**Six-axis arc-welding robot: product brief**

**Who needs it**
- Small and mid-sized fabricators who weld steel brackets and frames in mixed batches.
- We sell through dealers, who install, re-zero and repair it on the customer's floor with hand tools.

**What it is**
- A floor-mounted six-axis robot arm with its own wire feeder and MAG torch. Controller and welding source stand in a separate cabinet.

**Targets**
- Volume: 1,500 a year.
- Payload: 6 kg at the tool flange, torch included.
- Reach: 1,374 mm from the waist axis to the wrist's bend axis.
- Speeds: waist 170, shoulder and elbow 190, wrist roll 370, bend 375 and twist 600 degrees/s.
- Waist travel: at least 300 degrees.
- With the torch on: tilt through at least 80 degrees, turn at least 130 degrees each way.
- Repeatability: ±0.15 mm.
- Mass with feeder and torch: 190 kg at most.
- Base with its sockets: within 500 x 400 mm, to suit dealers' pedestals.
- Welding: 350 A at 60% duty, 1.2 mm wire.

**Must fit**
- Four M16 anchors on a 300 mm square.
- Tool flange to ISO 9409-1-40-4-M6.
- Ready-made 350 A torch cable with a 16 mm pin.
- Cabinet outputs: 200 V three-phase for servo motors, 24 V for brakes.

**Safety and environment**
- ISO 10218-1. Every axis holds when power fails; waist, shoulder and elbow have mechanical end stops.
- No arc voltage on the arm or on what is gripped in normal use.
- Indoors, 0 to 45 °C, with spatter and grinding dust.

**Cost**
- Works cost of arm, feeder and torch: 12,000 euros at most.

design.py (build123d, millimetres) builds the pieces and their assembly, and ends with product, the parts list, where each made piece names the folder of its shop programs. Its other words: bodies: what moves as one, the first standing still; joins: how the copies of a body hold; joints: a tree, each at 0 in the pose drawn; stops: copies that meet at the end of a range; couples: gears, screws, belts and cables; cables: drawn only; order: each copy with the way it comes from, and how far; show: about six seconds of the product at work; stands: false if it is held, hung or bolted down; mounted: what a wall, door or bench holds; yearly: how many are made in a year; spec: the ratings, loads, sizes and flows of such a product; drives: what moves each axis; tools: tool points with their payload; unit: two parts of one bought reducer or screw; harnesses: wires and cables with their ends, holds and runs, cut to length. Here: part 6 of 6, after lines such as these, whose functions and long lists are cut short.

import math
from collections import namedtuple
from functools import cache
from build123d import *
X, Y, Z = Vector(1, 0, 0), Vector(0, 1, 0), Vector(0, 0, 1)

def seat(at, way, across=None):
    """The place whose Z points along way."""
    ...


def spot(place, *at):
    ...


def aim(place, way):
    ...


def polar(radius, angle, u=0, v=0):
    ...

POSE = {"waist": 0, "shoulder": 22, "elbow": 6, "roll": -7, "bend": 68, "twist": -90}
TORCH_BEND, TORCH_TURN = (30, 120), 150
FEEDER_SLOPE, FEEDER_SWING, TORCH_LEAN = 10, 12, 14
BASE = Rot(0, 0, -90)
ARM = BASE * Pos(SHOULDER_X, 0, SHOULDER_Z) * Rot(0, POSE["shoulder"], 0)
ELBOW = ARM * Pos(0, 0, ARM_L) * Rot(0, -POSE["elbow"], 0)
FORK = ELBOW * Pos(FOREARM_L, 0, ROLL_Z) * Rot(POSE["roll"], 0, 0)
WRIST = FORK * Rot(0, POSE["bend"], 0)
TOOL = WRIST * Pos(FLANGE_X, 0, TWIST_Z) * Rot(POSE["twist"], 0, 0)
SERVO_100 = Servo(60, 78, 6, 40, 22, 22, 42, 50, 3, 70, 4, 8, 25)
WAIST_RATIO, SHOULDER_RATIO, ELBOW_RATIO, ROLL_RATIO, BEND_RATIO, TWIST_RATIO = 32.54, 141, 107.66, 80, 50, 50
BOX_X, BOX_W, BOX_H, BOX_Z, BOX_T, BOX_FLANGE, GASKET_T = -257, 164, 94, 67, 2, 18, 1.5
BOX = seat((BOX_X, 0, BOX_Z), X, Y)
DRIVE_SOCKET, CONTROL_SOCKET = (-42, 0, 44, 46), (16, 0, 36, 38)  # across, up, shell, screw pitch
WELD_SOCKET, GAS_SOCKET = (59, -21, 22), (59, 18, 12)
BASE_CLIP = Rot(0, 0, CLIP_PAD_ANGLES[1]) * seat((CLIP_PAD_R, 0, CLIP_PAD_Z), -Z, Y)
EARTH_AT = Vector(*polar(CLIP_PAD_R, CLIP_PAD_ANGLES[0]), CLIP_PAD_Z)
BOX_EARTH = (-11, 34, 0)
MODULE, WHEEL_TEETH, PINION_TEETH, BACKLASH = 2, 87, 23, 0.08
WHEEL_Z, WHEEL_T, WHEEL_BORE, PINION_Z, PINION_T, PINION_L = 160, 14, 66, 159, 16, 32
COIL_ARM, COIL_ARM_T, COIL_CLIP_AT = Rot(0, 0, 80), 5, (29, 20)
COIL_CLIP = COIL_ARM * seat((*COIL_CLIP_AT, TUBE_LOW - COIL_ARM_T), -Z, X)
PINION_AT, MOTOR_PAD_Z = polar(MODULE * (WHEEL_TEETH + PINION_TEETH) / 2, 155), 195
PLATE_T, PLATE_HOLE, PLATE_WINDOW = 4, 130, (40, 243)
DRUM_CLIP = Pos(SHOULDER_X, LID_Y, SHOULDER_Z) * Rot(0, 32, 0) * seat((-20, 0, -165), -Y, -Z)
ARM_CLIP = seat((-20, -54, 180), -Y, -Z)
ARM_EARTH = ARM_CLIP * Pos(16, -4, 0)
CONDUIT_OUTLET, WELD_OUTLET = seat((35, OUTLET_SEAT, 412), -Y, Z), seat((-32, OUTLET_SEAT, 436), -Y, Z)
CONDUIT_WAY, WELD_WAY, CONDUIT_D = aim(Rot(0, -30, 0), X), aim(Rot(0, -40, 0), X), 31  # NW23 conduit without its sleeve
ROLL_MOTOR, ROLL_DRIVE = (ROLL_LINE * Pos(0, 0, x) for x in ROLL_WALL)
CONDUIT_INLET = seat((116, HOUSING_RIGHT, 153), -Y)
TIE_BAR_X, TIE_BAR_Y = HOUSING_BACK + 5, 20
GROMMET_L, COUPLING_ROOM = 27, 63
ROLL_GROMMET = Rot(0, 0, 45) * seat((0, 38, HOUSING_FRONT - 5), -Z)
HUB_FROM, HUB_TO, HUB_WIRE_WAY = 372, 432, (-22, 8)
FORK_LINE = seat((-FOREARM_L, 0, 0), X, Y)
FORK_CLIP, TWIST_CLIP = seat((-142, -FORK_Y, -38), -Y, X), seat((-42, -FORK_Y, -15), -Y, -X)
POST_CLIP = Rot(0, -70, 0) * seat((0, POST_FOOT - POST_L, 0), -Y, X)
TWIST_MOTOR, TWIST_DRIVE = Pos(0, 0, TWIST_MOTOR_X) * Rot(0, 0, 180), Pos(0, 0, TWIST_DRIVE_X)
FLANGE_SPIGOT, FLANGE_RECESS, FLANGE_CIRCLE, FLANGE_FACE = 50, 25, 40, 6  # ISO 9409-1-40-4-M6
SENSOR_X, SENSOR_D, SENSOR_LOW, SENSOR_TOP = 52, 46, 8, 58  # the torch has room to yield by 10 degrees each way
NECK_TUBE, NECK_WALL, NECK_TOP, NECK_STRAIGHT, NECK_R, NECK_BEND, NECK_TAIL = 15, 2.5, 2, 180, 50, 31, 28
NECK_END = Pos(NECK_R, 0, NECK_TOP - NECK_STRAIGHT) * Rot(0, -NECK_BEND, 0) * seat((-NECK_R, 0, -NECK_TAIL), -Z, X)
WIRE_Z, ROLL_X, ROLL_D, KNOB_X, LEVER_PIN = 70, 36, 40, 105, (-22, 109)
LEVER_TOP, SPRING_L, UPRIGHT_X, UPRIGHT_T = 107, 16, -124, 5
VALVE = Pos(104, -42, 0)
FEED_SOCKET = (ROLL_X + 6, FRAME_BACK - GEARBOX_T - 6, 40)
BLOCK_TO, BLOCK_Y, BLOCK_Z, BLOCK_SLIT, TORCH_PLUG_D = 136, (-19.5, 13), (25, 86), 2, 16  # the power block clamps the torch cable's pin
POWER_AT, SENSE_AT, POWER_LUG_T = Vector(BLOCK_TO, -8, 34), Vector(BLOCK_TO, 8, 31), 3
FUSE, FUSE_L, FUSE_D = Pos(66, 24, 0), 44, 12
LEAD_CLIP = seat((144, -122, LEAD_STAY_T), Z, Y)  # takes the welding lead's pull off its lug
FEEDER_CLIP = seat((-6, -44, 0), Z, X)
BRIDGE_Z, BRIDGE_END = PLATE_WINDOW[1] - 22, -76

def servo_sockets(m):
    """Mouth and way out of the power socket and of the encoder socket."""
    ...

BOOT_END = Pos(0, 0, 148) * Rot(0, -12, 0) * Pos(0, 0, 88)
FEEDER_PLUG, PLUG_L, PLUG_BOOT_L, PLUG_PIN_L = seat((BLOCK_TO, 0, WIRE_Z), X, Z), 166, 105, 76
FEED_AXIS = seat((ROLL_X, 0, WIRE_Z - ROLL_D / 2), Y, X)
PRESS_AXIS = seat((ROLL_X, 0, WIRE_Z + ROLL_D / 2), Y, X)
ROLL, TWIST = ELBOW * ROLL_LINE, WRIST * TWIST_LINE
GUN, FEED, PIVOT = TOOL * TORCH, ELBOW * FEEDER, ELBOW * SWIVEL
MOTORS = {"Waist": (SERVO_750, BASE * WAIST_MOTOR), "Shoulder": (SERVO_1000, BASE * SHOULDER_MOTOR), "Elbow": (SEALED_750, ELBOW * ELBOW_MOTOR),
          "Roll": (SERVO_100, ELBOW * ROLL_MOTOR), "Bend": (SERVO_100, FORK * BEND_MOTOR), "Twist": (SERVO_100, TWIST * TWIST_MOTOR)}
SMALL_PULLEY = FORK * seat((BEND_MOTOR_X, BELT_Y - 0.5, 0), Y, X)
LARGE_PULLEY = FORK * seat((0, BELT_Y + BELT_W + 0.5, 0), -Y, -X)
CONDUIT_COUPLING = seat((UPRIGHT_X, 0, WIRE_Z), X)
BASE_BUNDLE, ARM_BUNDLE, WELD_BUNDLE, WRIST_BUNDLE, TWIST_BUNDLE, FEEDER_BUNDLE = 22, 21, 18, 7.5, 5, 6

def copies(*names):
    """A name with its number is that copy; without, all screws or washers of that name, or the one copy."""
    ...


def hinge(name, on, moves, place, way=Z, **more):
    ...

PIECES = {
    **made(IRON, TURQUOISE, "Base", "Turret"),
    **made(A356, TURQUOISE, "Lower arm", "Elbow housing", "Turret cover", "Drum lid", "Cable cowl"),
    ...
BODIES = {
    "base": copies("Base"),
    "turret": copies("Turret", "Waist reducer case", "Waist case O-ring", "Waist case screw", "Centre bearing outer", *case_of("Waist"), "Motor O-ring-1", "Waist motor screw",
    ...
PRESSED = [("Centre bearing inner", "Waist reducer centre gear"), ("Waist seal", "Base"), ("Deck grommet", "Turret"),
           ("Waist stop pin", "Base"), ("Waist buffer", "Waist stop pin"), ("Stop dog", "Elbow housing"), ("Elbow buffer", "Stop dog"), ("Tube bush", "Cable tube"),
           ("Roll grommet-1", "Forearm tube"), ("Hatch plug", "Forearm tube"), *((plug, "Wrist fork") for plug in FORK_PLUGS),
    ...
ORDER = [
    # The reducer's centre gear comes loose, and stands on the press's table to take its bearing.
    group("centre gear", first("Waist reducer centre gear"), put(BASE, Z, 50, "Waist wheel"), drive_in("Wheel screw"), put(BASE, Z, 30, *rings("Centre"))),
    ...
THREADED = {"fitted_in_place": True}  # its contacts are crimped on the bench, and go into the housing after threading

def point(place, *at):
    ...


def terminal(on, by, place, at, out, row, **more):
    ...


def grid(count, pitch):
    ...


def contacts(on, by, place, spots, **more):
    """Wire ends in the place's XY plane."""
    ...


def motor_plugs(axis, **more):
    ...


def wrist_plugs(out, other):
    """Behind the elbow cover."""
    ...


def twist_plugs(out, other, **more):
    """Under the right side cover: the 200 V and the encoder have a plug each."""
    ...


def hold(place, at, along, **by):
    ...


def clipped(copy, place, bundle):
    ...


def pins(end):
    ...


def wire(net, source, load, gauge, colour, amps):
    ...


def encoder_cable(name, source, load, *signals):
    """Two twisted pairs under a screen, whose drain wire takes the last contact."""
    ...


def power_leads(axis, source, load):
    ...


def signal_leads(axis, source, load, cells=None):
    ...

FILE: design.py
def arm_leads():
    drive, control, battery, power, signal, feed, valve, shock = map(pins, ("drive", "control", "battery", "Wrist power", "Wrist signal", "feed", "valve", "shock"))
    leads = [wire("PE", drive, pins(stud), gauge, "green-yellow", 0) for stud, gauge in (("earth", 16), ("box earth", 16), ("arm earth", 18))]
    for axis in MOTORS:
        wrist = axis in ("Bend", "Twist")
        leads += power_leads(axis, drive, power if wrist else pins(f"{axis} power")) + signal_leads(axis, control, signal if wrist else pins(f"{axis} signal"), battery)
    leads += [wire(f"Feed motor{pole}", drive, feed, 20, colour, 4) for pole, colour in (("+", "red"), ("-", "black"))]
    leads += [encoder_cable("Feed", control, feed, "A", "B")]
    leads += [wire(f"{name} {k}", source, load, 26, "white", 0.2) for name, source, load in (("valve", drive, valve), ("shock", control, shock)) for k in (1, 2)]
    leads += [wire("Arc voltage", drive, pins("fuse"), 22, "red", 0.01), *(["Weld", f"weld.{k}", "block.1", "16 mm2 black PTFE flex", 54] for k in range(1, 6))]
    return leads + [{"kind": "PTFE hose 6x4", "d": 6, "from": "gas in", "to": "gas out"}]


def forearm_leads():
    power, signal = pins("Wrist power"), pins("Wrist signal")
    return [lead for axis in ("Bend", "Twist") for lead in power_leads(axis, power, pins(f"{axis} power")) + signal_leads(axis, signal, pins(f"{axis} signal"))]


ENDS = {
    "drive": contacts("Drive receptacle-1", "ferrule", BASE * BOX * Pos(*DRIVE_SOCKET[:2], 12), grid(44, 4.5)),
    "control": contacts("Control receptacle-1", "ferrule", BASE * BOX * Pos(*CONTROL_SOCKET[:2], 12), grid(37, 4)),
    "weld": contacts("Welding socket-1", "screw", BASE * BOX * Pos(*WELD_SOCKET[:2], 14), [polar(6, 72 * k) for k in range(5)]),
    "gas in": terminal("Gas inlet-1", "fitting", BASE * BOX, (*GAS_SOCKET[:2], 14), Z, X),
    "earth": terminal("Earth screw-1", "ring M5", BASE, EARTH_AT, -X, -Z, after="Earth screw-1"),
    "box earth": terminal("Earth stud-1", "ring M5", BASE * BOX, (*BOX_EARTH[:2], BOX_T), X, Z),
    "arm earth": terminal("Earth screw-2", "ring M5", ARM * ARM_EARTH, (0, 0, 0), X, Z, after="Earth screw-2"),
    "battery": {"board": "Battery board-1", "ref": "J1"},
    **motor_plugs("Waist"), **motor_plugs("Shoulder", **THREADED), **motor_plugs("Elbow", **THREADED), **motor_plugs("Roll"),
    **wrist_plugs(-Z, "Forearm harness"),
    "feed": terminal("Feed motor-1", "Micro-Fit 2x4", FEED, FEED_SOCKET, -Y, X, after="Feed motor screw-3", **THREADED),
    "valve": terminal("Gas valve-1", "Micro-Fit 2x1", FEED * VALVE, (-15, 0, 31), -X, Y),
    "shock": terminal("Torch cable plug-1", "M8 3", FEED, (BLOCK_TO + 40, -21, WIRE_Z), -Y, X, after="Torch cable plug-1", **THREADED),
    "fuse": terminal("Sense fuse-1", "ferrule", FEED * FUSE, (-FUSE_L / 2, 0, FUSE_D / 2), -X, Y),
    "block": terminal("Power screw-1", "ring M8", FEED, POWER_AT, -Y, X, mm2=80, amps=350, after="Power screw-1", **THREADED),
    "gas out": terminal("Gas valve-1", "fitting", FEED * VALVE, (0, -26, 13), -Y, X),
}
FOREARM_ENDS = {**{name: end | THREADED for name, end in wrist_plugs(Z, "Arm harness").items()}, **motor_plugs("Bend", after="Motor plate screw-4", **THREADED),
                **twist_plugs(-X, "Twist leads", **THREADED)}
TWIST_ENDS = {**twist_plugs(X, "Forearm harness", **THREADED),
              **{name: contacts("Twist encoder-1", "lead", MOTORS["Twist"][1] * seat(*socket), grid(7, 1.3)) for name, socket in zip(("motor", "encoder"), servo_sockets(SERVO_100))}}

HOLDS = {
    "base": clipped("Base cable clip-1", BASE * BASE_CLIP, BASE_BUNDLE),
    "coil": clipped("Base cable clip-2", BASE * COIL_CLIP, BASE_BUNDLE),
    "bridge": hold(BASE, (PLATE_WINDOW[0], BRIDGE_END - 10, BRIDGE_Z + 2 + BASE_BUNDLE / 2), Y, tie="Tie bridge-1", after="Bridge screw-2"),
    "drum": clipped("Arm cable clip-1", BASE * DRUM_CLIP, ARM_BUNDLE),
    "arm": clipped("Arm cable clip-2", ARM * ARM_CLIP, ARM_BUNDLE),
    "outlet": hold(ARM * CONDUIT_OUTLET, CONDUIT_WAY * 46, CONDUIT_WAY, by="Conduit outlet-1"),
    "weld outlet": hold(ARM * WELD_OUTLET, WELD_WAY * 20, WELD_WAY, by="Welding cable outlet-1"),
    "lead": clipped("Lead clip-1", FEED * LEAD_CLIP, WELD_BUNDLE),
    "inlet": hold(ELBOW * CONDUIT_INLET, (0, 0, 14), Z, by="Conduit gland-1"),
    "elbow": hold(ELBOW, (TIE_BAR_X + 4.5, TIE_BAR_Y, 122), Z, tie="Tie bar-1"),
    "feeder": clipped("Feeder cable clip-1", FEED * FEEDER_CLIP, FEEDER_BUNDLE),
}
FOREARM_HOLDS = {
    "tail": hold(ELBOW, (-5, -16, 160), X),
    "tube": hold(ROLL * ROLL_GROMMET, (0, 0, -GROMMET_L / 2), Z, by="Roll grommet-1", after="Roll grommet-1"),
    "hub": hold(FORK * FORK_LINE, (HUB_WIRE_WAY[0], 0, HUB_FROM - 10), Z, tie="Roll shaft-1"),
    "fork": clipped("Fork cable clip-1", FORK * FORK_CLIP, WRIST_BUNDLE),
}
TWIST_HOLDS = {
    "clip": clipped("Twist lead clip-1", FORK * TWIST_CLIP, TWIST_BUNDLE),
    "post": clipped("Twist lead clip-2", WRIST * POST_CLIP, TWIST_BUNDLE),
    "bore": hold(WRIST, (6, -23, -2), Y, tie="Lead post-1", after="Nose screw-8"),
        "branch": hold(WRIST, (28, -3, 15), Vector(2, 0, 1)),
}


def led(place, *points):
    return [point(place, *p) for p in points]


def run(cover, *via):
    return {"via": list(via), "cover": cover}


def back_over_bridge(side_step):
    x = PLATE_WINDOW[0]
    return led(BASE, (x + 1.5 * side_step, -80, 234), (x + side_step, -104, 234), (x, -98, 234))


def waist_coil():
    """A turn and a half of the greased bundle lie in the base, and open and close with the waist as a clock spring does."""
    outer = [(-46, -124, 41), (13, -119, 38), (67, -94, 34), (110, -52, 31), (135, 1, 29), (130, 60, 28), (89, 103, 27), (31, 107, 26)]
    inner = [(-17, 73), (-31, 17), (-3, -34), (54, -48), (103, -16), (113, 41), (75, 85), (20, 73)]
    return led(BASE, *outer, *((*p, 26) for p in inner))


def bend_coil():
    """The twist motor's leads lie under the side cover as a clock spring round the bend axis; the post turns its inner end with the wrist."""
    return led(FORK, (-21, -60, -28), (-5, -61, -32), (12, -61, -30), (25, -61, -20), (31, -62, -5), (28, -62, 11), (17, -63, 23), (1, -63, 28), (-15, -64, 22),
               (-24, -64, 7), (-23, -65, -10), (-12, -65, -22), (4, -65, -26), (19, -65, -19), (23, -65, -3), (13, -65, 9))


def roll_coil(turns=6, radius=25.5, start=200, end=344):
    """The wrist's wires lie in loose turns round the roll shaft, which open and close like a clock spring."""
    steps, sweep_angle = 8 * turns, 360 * turns - 45 + POSE["roll"]
    return led(ROLL, (*polar(34, 165), start - 8), *((*polar(radius, 225 + sweep_angle * k / steps), start + (end - start) * k / steps) for k in range(steps)))


RUNS = [
    *(run("sleeve", name, length, *led(BASE, (-195, y, 58), (-142, -54, 44)), "base") for name, y, length in (("drive", -38, 159), ("control", 4, 194))),
    run("sleeve", "weld", 224, *led(BASE, (-196, 36, 44), (-142, -50, 42)), "base"),
    ["gas in", 242, *led(BASE, (-205, 48, 70), (-176, 8, 52), (-140, -54, 46)), "base"],
    ["drive", 135, *led(BASE, (-205, -56, 68), (-170, -68, 54), (-142, -65, 57)), "earth"],
    ["drive", 105, *led(BASE, (-216, -38, 76), (-214, -16, 82), (-226, 8, 90), (-244, 16, 98)), "box earth"],
    ["arm earth", 78, *led(ARM, (-24, -64, 128), (-12, -72, 140)), "arm"],
    run("sleeve", "base", 1010, *waist_coil(), "coil"),
    run("sleeve", "coil", 320, *led(BASE * COIL_ARM, (3, 0, 37), (-6, 0, 58)),
        *led(BASE, (0, 0, 130), (-1, 3, 205), (6, -8, 232), (24, -34, 244), (38, -62, 237)), "bridge"),
    *(run("tape", f"Waist {plug}", length, *led(BASE, (x, -2, 275), (-50, -38, 225), (5, -50, 222)), *back_over_bridge(-16), "bridge") for plug, x, length in (("power", -88, 275), ("signal", -106, 290))),
    *(run("sleeve", f"Shoulder {plug}", length, *led(BASE, (24, y, 350), (20, 152, 285), (20, 152, 258), (55, 90, 228), (66, 0, 228)), *back_over_bridge(16), "bridge")
      for plug, y, length in (("power", 142, 468), ("signal", 172, 476))),
    run("sleeve", "bridge", 108, *led(BASE, (40, -110, 236), (44, -135, 248)), "drum"),
    run("braid", "drum", 660, *led(BASE, (128, -146, 378), (160, -128, 430)), *led(ARM, (0, -106, 60), (0, -90, 120)), "arm"),
    run("sleeve", "arm", 120, *led(ARM, (0, -50, 245)), "battery"),
    run("braid", "arm", 315, *led(ARM, (52, -55, 275), (52, -55, 345), (38, -70, 382)), "outlet"),
    run("braid", "arm", 308, *led(ARM, (-52, -55, 275), (-52, -55, 360), (-36, -66, 412)), "weld outlet"),
    run("blue conduit 23", "outlet", 373, *led(ELBOW, (40, -155, -22), (60, -170, 55), (100, -145, 135)), "inlet"),
    run("blue sleeve", "weld outlet", 546, *led(ELBOW, (-12, -176, -35), (60, -212, 55), (150, -190, 172), (208, -132, 250)), "lead"),
    run("blue sleeve", "lead", 106, "block"),
    ["lead", 62, "gas out"],
    run("tape", "inlet", 278, *led(ELBOW, (116, -36, 168), (108, -14, 180), (90, -1, 181), (74, 14, 174), (52, 34, 166), (0, 39, 160), (-34, 26, 152)), "elbow"),
    *(run("sleeve", f"Elbow {plug}", length, *led(ELBOW, (-50, 65, z), (-36, 36, 48), (-26, 28, 82)), "elbow") for plug, z, length in (("power", 14, 160), ("signal", 0, 175))),
    *(run("sleeve", f"Wrist {plug}", length, *led(ELBOW, (-34, y, 93)), "elbow") for plug, y, length in (("power", 4, 70), ("signal", -2, 80))),
    *(run("sleeve", f"Roll {plug}", length, *led(ELBOW, (-24, 10, z), (-34, 16, 101)), "elbow") for plug, z, length in (("power", 112, 75), ("signal", 128, 100))),
    run("braid", "elbow", 236, *led(ELBOW, (-30, 18, 153), (15, 12, 165)), *led(PIVOT, (0, 0, -12), (0, 0, 24), (16, -2, 41)), "feeder"),
    run("sleeve", "feeder", 140, *led(FEED, (25, -36, 6), (50, -52, 6), (54, -78, 14), (45, -82, 35)), "feed"),
    run("sleeve", "feeder", 102, *led(FEED, (40, -37, 6), (66, -42, 11), (73, -42, 26)), "valve"),
    run("sleeve", "feeder", 258, *led(FEED, (70, -28, 5), (125, -27, 10), (162, -32, 20), (176, -64, 44)), "shock"),
    run("sleeve", "feeder", 84, *led(FEED, (14, -27, 6), (18, -2, 6), (24, 19, 6)), "fuse"),
]
FOREARM_RUNS = [
    *(run("sleeve", f"Wrist {plug}", 42, "tail") for plug in ("power", "signal")),
    run("tape", "tail", 180, *led(ELBOW, (40, -16, 167), (88, -10, 180), (114, -20, 168)), "tube"),
    run("braid", "tube", 1040, *roll_coil(), "hub"),
    run("tape", "hub", 168, *led(FORK, (-260, -22, 0), (-208, -22, 0), (-187, -33, -3), (-176, -50, -17)), "fork"),
    *(run("sleeve", f"Bend {plug}", length, *led(FORK, (-130, -66, z + 6), (-108, -63, z), (-114, -59, -22)), "fork") for plug, z, length in (("power", 4, 112), ("signal", -2, 104))),
    *(run("sleeve", "fork", length, f"Twist {plug}") for plug, length in (("power", 44), ("signal", 42))),
]
TWIST_RUNS = [
    *(run("sleeve", f"Twist {plug}", 47, "clip") for plug in ("power", "signal")),
    run("braid", "clip", 276, *bend_coil(), "post"),
    run("braid", "post", 63, *led(WRIST, (-11, -63, -8), (-1, -57, -13), (6, -46, -8)), "bore"),
    run("braid", "bore", 40, *led(WRIST, (11, -7, 3)), "branch"),
    *(run("sleeve", "branch", length, end) for end, length in (("motor", 35), ("encoder", 26))),
]


def harness(name, after, ends, holds, runs, leads):
    return {"name": name, "after": after, "ends": ends, "holds": holds, "runs": runs,
            "wires": [lead for lead in leads if isinstance(lead, list)], "cables": [lead for lead in leads if isinstance(lead, dict)]}


PLUG, BOOT, PLUG_END = FEED * FEEDER_PLUG, GUN * BOOT_END, PLUG_L + PLUG_BOOT_L
HARNESSES = [
    harness("Arm harness", "Channel screw-3", ENDS, HOLDS, RUNS, arm_leads()),
    # It is threaded through the hub, tied and wound on the open shaft; the fork slides on over its front end.
    harness("Forearm harness", "Seal sleeve-1", FOREARM_ENDS, FOREARM_HOLDS, FOREARM_RUNS, forearm_leads()),
    # The twist motor comes with its leads, which are drawn out through the trunnion's bore as the nose goes on.
    harness("Twist leads", "Twist motor screw-4", TWIST_ENDS, TWIST_HOLDS, TWIST_RUNS,
            power_leads("Twist", pins("Twist power"), pins("motor")) + signal_leads("Twist", pins("Twist signal"), pins("encoder"))),
    harness("Sense lead", "Sense screw-1", {"block": terminal("Sense screw-1", "ring M4", FEED, SENSE_AT, Y, X), "fuse": terminal("Sense fuse-1", "ferrule", FEED * FUSE, (FUSE_L / 2, 0, FUSE_D / 2), X, Y)},
            {}, [run("sleeve", "block", 60, *led(FEED, (128, 28, 22), (112, 26, 9)), "fuse")], [wire("Weld", pins("block"), pins("fuse"), 18, "red", 0.01)]),
    # The hose goes on under the kink guard into the torch cable
    {"name": "Torch gas hose", "runs": [["valve", 420, *led(FEED, (190, -52, -46), (265, -42, -92), (350, -36, -12)), "plug"]],
     "ends": {"valve": terminal("Gas valve-1", "fitting", FEED * VALVE, (27, 0, 13), X, Y), "plug": terminal("Plug boot-1", "fitting", PLUG * Rot(0, 0, 165), (13.5, 0, PLUG_END - 35), X, Z)},
     "cables": [{"kind": "PU hose 8x5", "d": 8, "from": "valve", "to": "plug"}]},
    {"name": "Shock sensor lead", "runs": [["handle", 315, *led(GUN, (8, 22, 178), (-42, 20, 140), (-36, 24, 72), (-10, 40, 25)), "sensor"]],
     "ends": {"handle": terminal("Torch handle-1", "mould", GUN, (32, 0, 150), Z, X), "sensor": terminal("Shock sensor-1", "mould", GUN * Pos(SENSOR_X, 0) * Rot(0, 0, 135), (SENSOR_D / 2, 0, 30), X, Z)},
     "cables": [{"kind": "2x0.25 flexible cable", "d": 4, "from": "handle", "to": "sensor", "cores": [[f"shock {k}", str(k), str(k), colour, 0.2] for k, colour in ((1, "brown"), (2, "blue"))]}]},
]


def cord(d, finish, *stations):
    """Stations are (body, place, point) or (body, place, point, direction); without one it runs from neighbour to neighbour."""
    spots = [spot(place, *at) for _, place, at, *_ in stations]
    ways = [aim(s[1], s[3]) if len(s) > 3 else spots[k + 1] - spots[k - 1] for k, s in enumerate(stations)]
    return {"d": d, "finish": finish, "through": [[s[0], list(p), list(w.normalized())] for s, p, w in zip(stations, spots, ways)]}


def cable_tie(d, body, cable, pair, along):
    """A band round the torch cable and the pair beside it."""
    across = Vector(pair) - Vector(cable)
    place = ELBOW * seat(Vector(cable) + across * 0.3, along, across.cross(Vector(along)))
    return cord(d, "black plastic", *((body, place, (9.5 * u, 13.5 * v, 0), (-v, u, 0)) for u, v in (polar(1, 60 * k) for k in range(7))))


# The thickness of the band, if there is one, the body, the middles of the torch cable and of the pair, and the way they run
ARCH = [(0, "elbow", (574, 55, 366), (579, 43, 370), (19, 6, -3)), (3, "forearm", (681, 110, 357), (689, 100, 362), (17, 11, -3)), (0, "forearm", (757, 196, 322), (765, 198, 333), (6, 16, -9)),
        (2, "forearm", (757, 279, 252), (753, 289, 260), (-6, 11, -16)), (3, "forearm", (749, 291, 234), (742, 300, 241), (-8, 9, -17)),
        (0, "forearm", (715, 303, 165), (703, 301, 170), (-8, -2, -18)), (6, "wrist", (687, 246, 65), (674, 243, 67), (1, -14, -14))]
CABLES = [
    # The torch cable is a Bowden cable for the wire, with the current and the gas round its liner; the shock sensor's pair is tied to it.
    # It is 730 long between the kink guards and is clamped untwisted; it follows the wrist within TORCH_BEND and TORCH_TURN only.
    cord(19, "#2aa9dc rubber", ("feeder", PLUG, (0, 0, PLUG_END), Z), *((body, ELBOW, cable, along) for _, body, cable, _, along in ARCH), ("torch", BOOT, (0, 0, 0), -Z)),
    cord(8, "black rubber", ("feeder", PLUG, (6, 19, PLUG_L), Z), ("feeder", PLUG, (5, 15, PLUG_END)),
         *((body, ELBOW, pair, along) for _, body, _, pair, along in ARCH), ("torch", BOOT, (0, -16, 0)), ("torch", GUN, (-4, -21, 130), -Z)),
    *(cable_tie(*station) for station in ARCH if station[0]),
    # Its liner runs on through the neck to the contact tip; the gas flows round it.
    cord(4, "steel", ("torch", GUN, (0, 0, 140), -Z), ("torch", GUN, (0, 0, NECK_TOP - NECK_STRAIGHT), -Z), *(("torch", GUN * NECK_END, (0, 0, z), Z) for z in (-NECK_TAIL, 20))),
    # The wire's conduit goes on to the drum; the wire is drawn only where it lies open
    cord(12, "#b9a58c plastic", ("feeder", FEED * CONDUIT_COUPLING, (0, 0, -58), -Z), ("elbow", ELBOW, (-185, 26, 190)), ("elbow", ELBOW, (-150, -24, -96)), ("turret", BASE, (60, -168, 730)),
         ("base", BASE, (-150, -275, 400)), ("base", BASE, (-380, -385, 6), (-2, -1, 0))),
    cord(1.2, "copper", ("feeder", FEED, (UPRIGHT_X + 12, 0, WIRE_Z), X), ("feeder", FEED, (BLOCK_TO - PLUG_PIN_L, 0, WIRE_Z), X)),
]

product = {
    "name": "Six-axis arc-welding robot",
    "yearly": 1500,
    "pieces": PIECES,
    "bodies": BODIES,
    "joins": [*([*copies(*pair), "press"] for pair in PRESSED), ["Torch bush-1", "Torch clamp-1", "clamp"], ["Torch body-1", "Torch bush-1", "clamp"],
              ["Roll shaft-1", "Roll coupling-1", "clamp"], ["Torch cable plug-1", "Power block-1", "clamp"], ["Neck ferrule-1", "Torch neck-1", "solder"],
              ["Mark plate-1", "Turret-1", "glue"], ["Mark plate-2", "Elbow housing-1", "glue"], ["Mark plate-3", "Elbow housing-1", "glue"]],
    # Waist, shoulder and elbow meet buffers just past their ranges; the wrist's three axes are limited by the controller, more closely with the torch on.
    "joints": [
        hinge("waist", "base", "turret", BASE),
        hinge("shoulder", "turret", "lower arm", ARM, Y),
        hinge("elbow", "lower arm", "elbow", ELBOW, -Y),
        hinge("roll", "elbow", "forearm", FORK, X),
        hinge("bend", "forearm", "wrist", WRIST, Y),
        hinge("twist", "wrist", "torch", TOOL, X),
        hinge("waist wheel", "turret", "waist wheel", BASE * Pos(0, 0, WHEEL_Z)),
        hinge("waist rotor", "turret", "waist rotor", BASE * Pos(*PINION_AT, WHEEL_Z)),
        hinge("shoulder rotor", "turret", "shoulder rotor", ARM, Y),
        hinge("elbow rotor", "elbow", "elbow rotor", ELBOW, -Y),
        hinge("roll rotor", "elbow", "roll rotor", ELBOW * ROLL_MOTOR),
        hinge("bend input", "forearm", "bend input", LARGE_PULLEY, -Z),
        hinge("bend rotor", "forearm", "bend rotor", SMALL_PULLEY),
        hinge("twist rotor", "wrist", "twist rotor", TWIST * TWIST_MOTOR),
        hinge("feeder swivel", "elbow", "feeder", PIVOT, range=[-FEEDER_SWING, FEEDER_SWING], holds_by=copies("Swivel O-ring", "Swivel bearing outer")),
        hinge("wire feed", "feeder", "feed roll", FEED * FEED_AXIS),
        hinge("pressure roll", "feeder", "pressure roll", FEED * PRESS_AXIS),
    ],
    "stops": [{"joint": "feeder swivel", "at": end, "between": ["Swivel stop-1", "Swivel buffer-1"]} for end in (-FEEDER_SWING, FEEDER_SWING)],
    "couples": [
        {"follows": "waist wheel", "drive": "waist", "ratio": -WAIST_RATIO, "between": copies("Waist reducer centre gear", "Waist reducer carrier"), "unit": True},
        {"follows": "waist rotor", "drive": "waist wheel", "ratio": -WHEEL_TEETH / PINION_TEETH, "between": copies("Waist pinion", "Waist wheel")},
        {"follows": "shoulder rotor", "drive": "shoulder", "ratio": SHOULDER_RATIO, "between": copies("Shoulder reducer input gear", "Shoulder reducer carrier"), "unit": True},
        {"follows": "elbow rotor", "drive": "elbow", "ratio": -ELBOW_RATIO, "between": copies("Elbow reducer input gear", "Elbow reducer carrier"), "unit": True},
        {"follows": "roll rotor", "drive": "roll", "ratio": -ROLL_RATIO, "between": copies("Roll wave generator", "Roll flexspline"), "unit": True},
        {"follows": "bend input", "drive": "bend", "ratio": -BEND_RATIO, "between": copies("Bend wave generator", "Bend flexspline"), "unit": True},
        {"follows": "bend rotor", "drive": "bend input", "between": copies("Motor pulley", "Bend pulley"), "belt": "Bend belt-1"},
        {"follows": "twist rotor", "drive": "twist", "ratio": -TWIST_RATIO, "between": copies("Twist wave generator", "Twist flexspline"), "unit": True},
        {"follows": "pressure roll", "drive": "wire feed", "between": copies("Pressure roll", "Feed roll"), "friction": True},  # the wire between them turns it
    ],
    # Rated: the motor's 2.39, 3.18 or 0.32 N m, times the ratio, less the losses; at the twist, the reducer's lower rating. Peak: what the reducer bears, or three times rated.
    # The 6 kg at the flange include the torch's 3 kg: roll and bend then hold 15 N m, the shoulder 345.
    # The load's moment about the bend axis is limited to 12 N m: the further out its centre, the less it may weigh.
    "drives": [
        *({"joint": axis.lower(), "by": copies(f"{axis} stator", f"{axis} rotor"), "rated": rated, "peak": peak, "speed": speed, "brake": True}
          for axis, rated, peak, speed in (("Waist", 245, 735, 170), ("Shoulder", 390, 1029, 190), ("Elbow", 220, 612, 190), ("Roll", 19, 56, 370), ("Bend", 18, 44, 375), ("Twist", 7, 23, 600))),
        {"joint": "wire feed", "by": copies("Feed motor", "Feed motor shaft"), "rated": 3, "peak": 6, "speed": 960},
    ],
    "tools": [{"on": "Tool flange-1", "at": list(spot(TOOL, FLANGE_FACE, 0, 0)), "payload_kg": 6}],
    "harnesses": HARNESSES,
    "cables": CABLES,
    "order": ORDER,
    "show": [
        {"move": {"shoulder": -25, "elbow": 15, "bend": -25}, "seconds": 0.8},
        {"move": {"waist": 90, "roll": 40, "twist": 45}, "seconds": 1},
        {"move": {"shoulder": 10, "elbow": 0, "roll": 7, "bend": -10}, "seconds": 0.7},
        {"move": {"waist": 70, "twist": 25, "wire feed": 720}, "seconds": 1.2, "steady": True},
        {"move": {"waist": -85, "shoulder": -20, "elbow": 20, "roll": -40, "twist": 0}, "seconds": 1.3},
        {"move": {"waist": -15, "shoulder": 0, "elbow": 0, "roll": 0, "bend": 0}, "seconds": 0.8},
        {"move": {"waist": 0, "wire feed": 1440}, "seconds": 1, "steady": True},
    ],
    "stands": False,
    "mounted": ["Base-1"],
    "spec": {"grams": 170000, "mates": [["Base-1", "holes 300"], ["Tool flange-1", "PCD 40"]],
             "limits_with_torch": {"bend": [end - POSE["bend"] for end in TORCH_BEND],
                                   "roll_plus_twist": {"most": TORCH_TURN, "counted_from": {name: -POSE[name] for name in ("roll", "twist")}}},
             "flows": [{"of": "shielding gas", "bar": 0.1, "in": point(GUN, 0, 0, 80), "out": point(GUN * NECK_END, 5.2, 0, 43), "bore": 1.5}]},
}
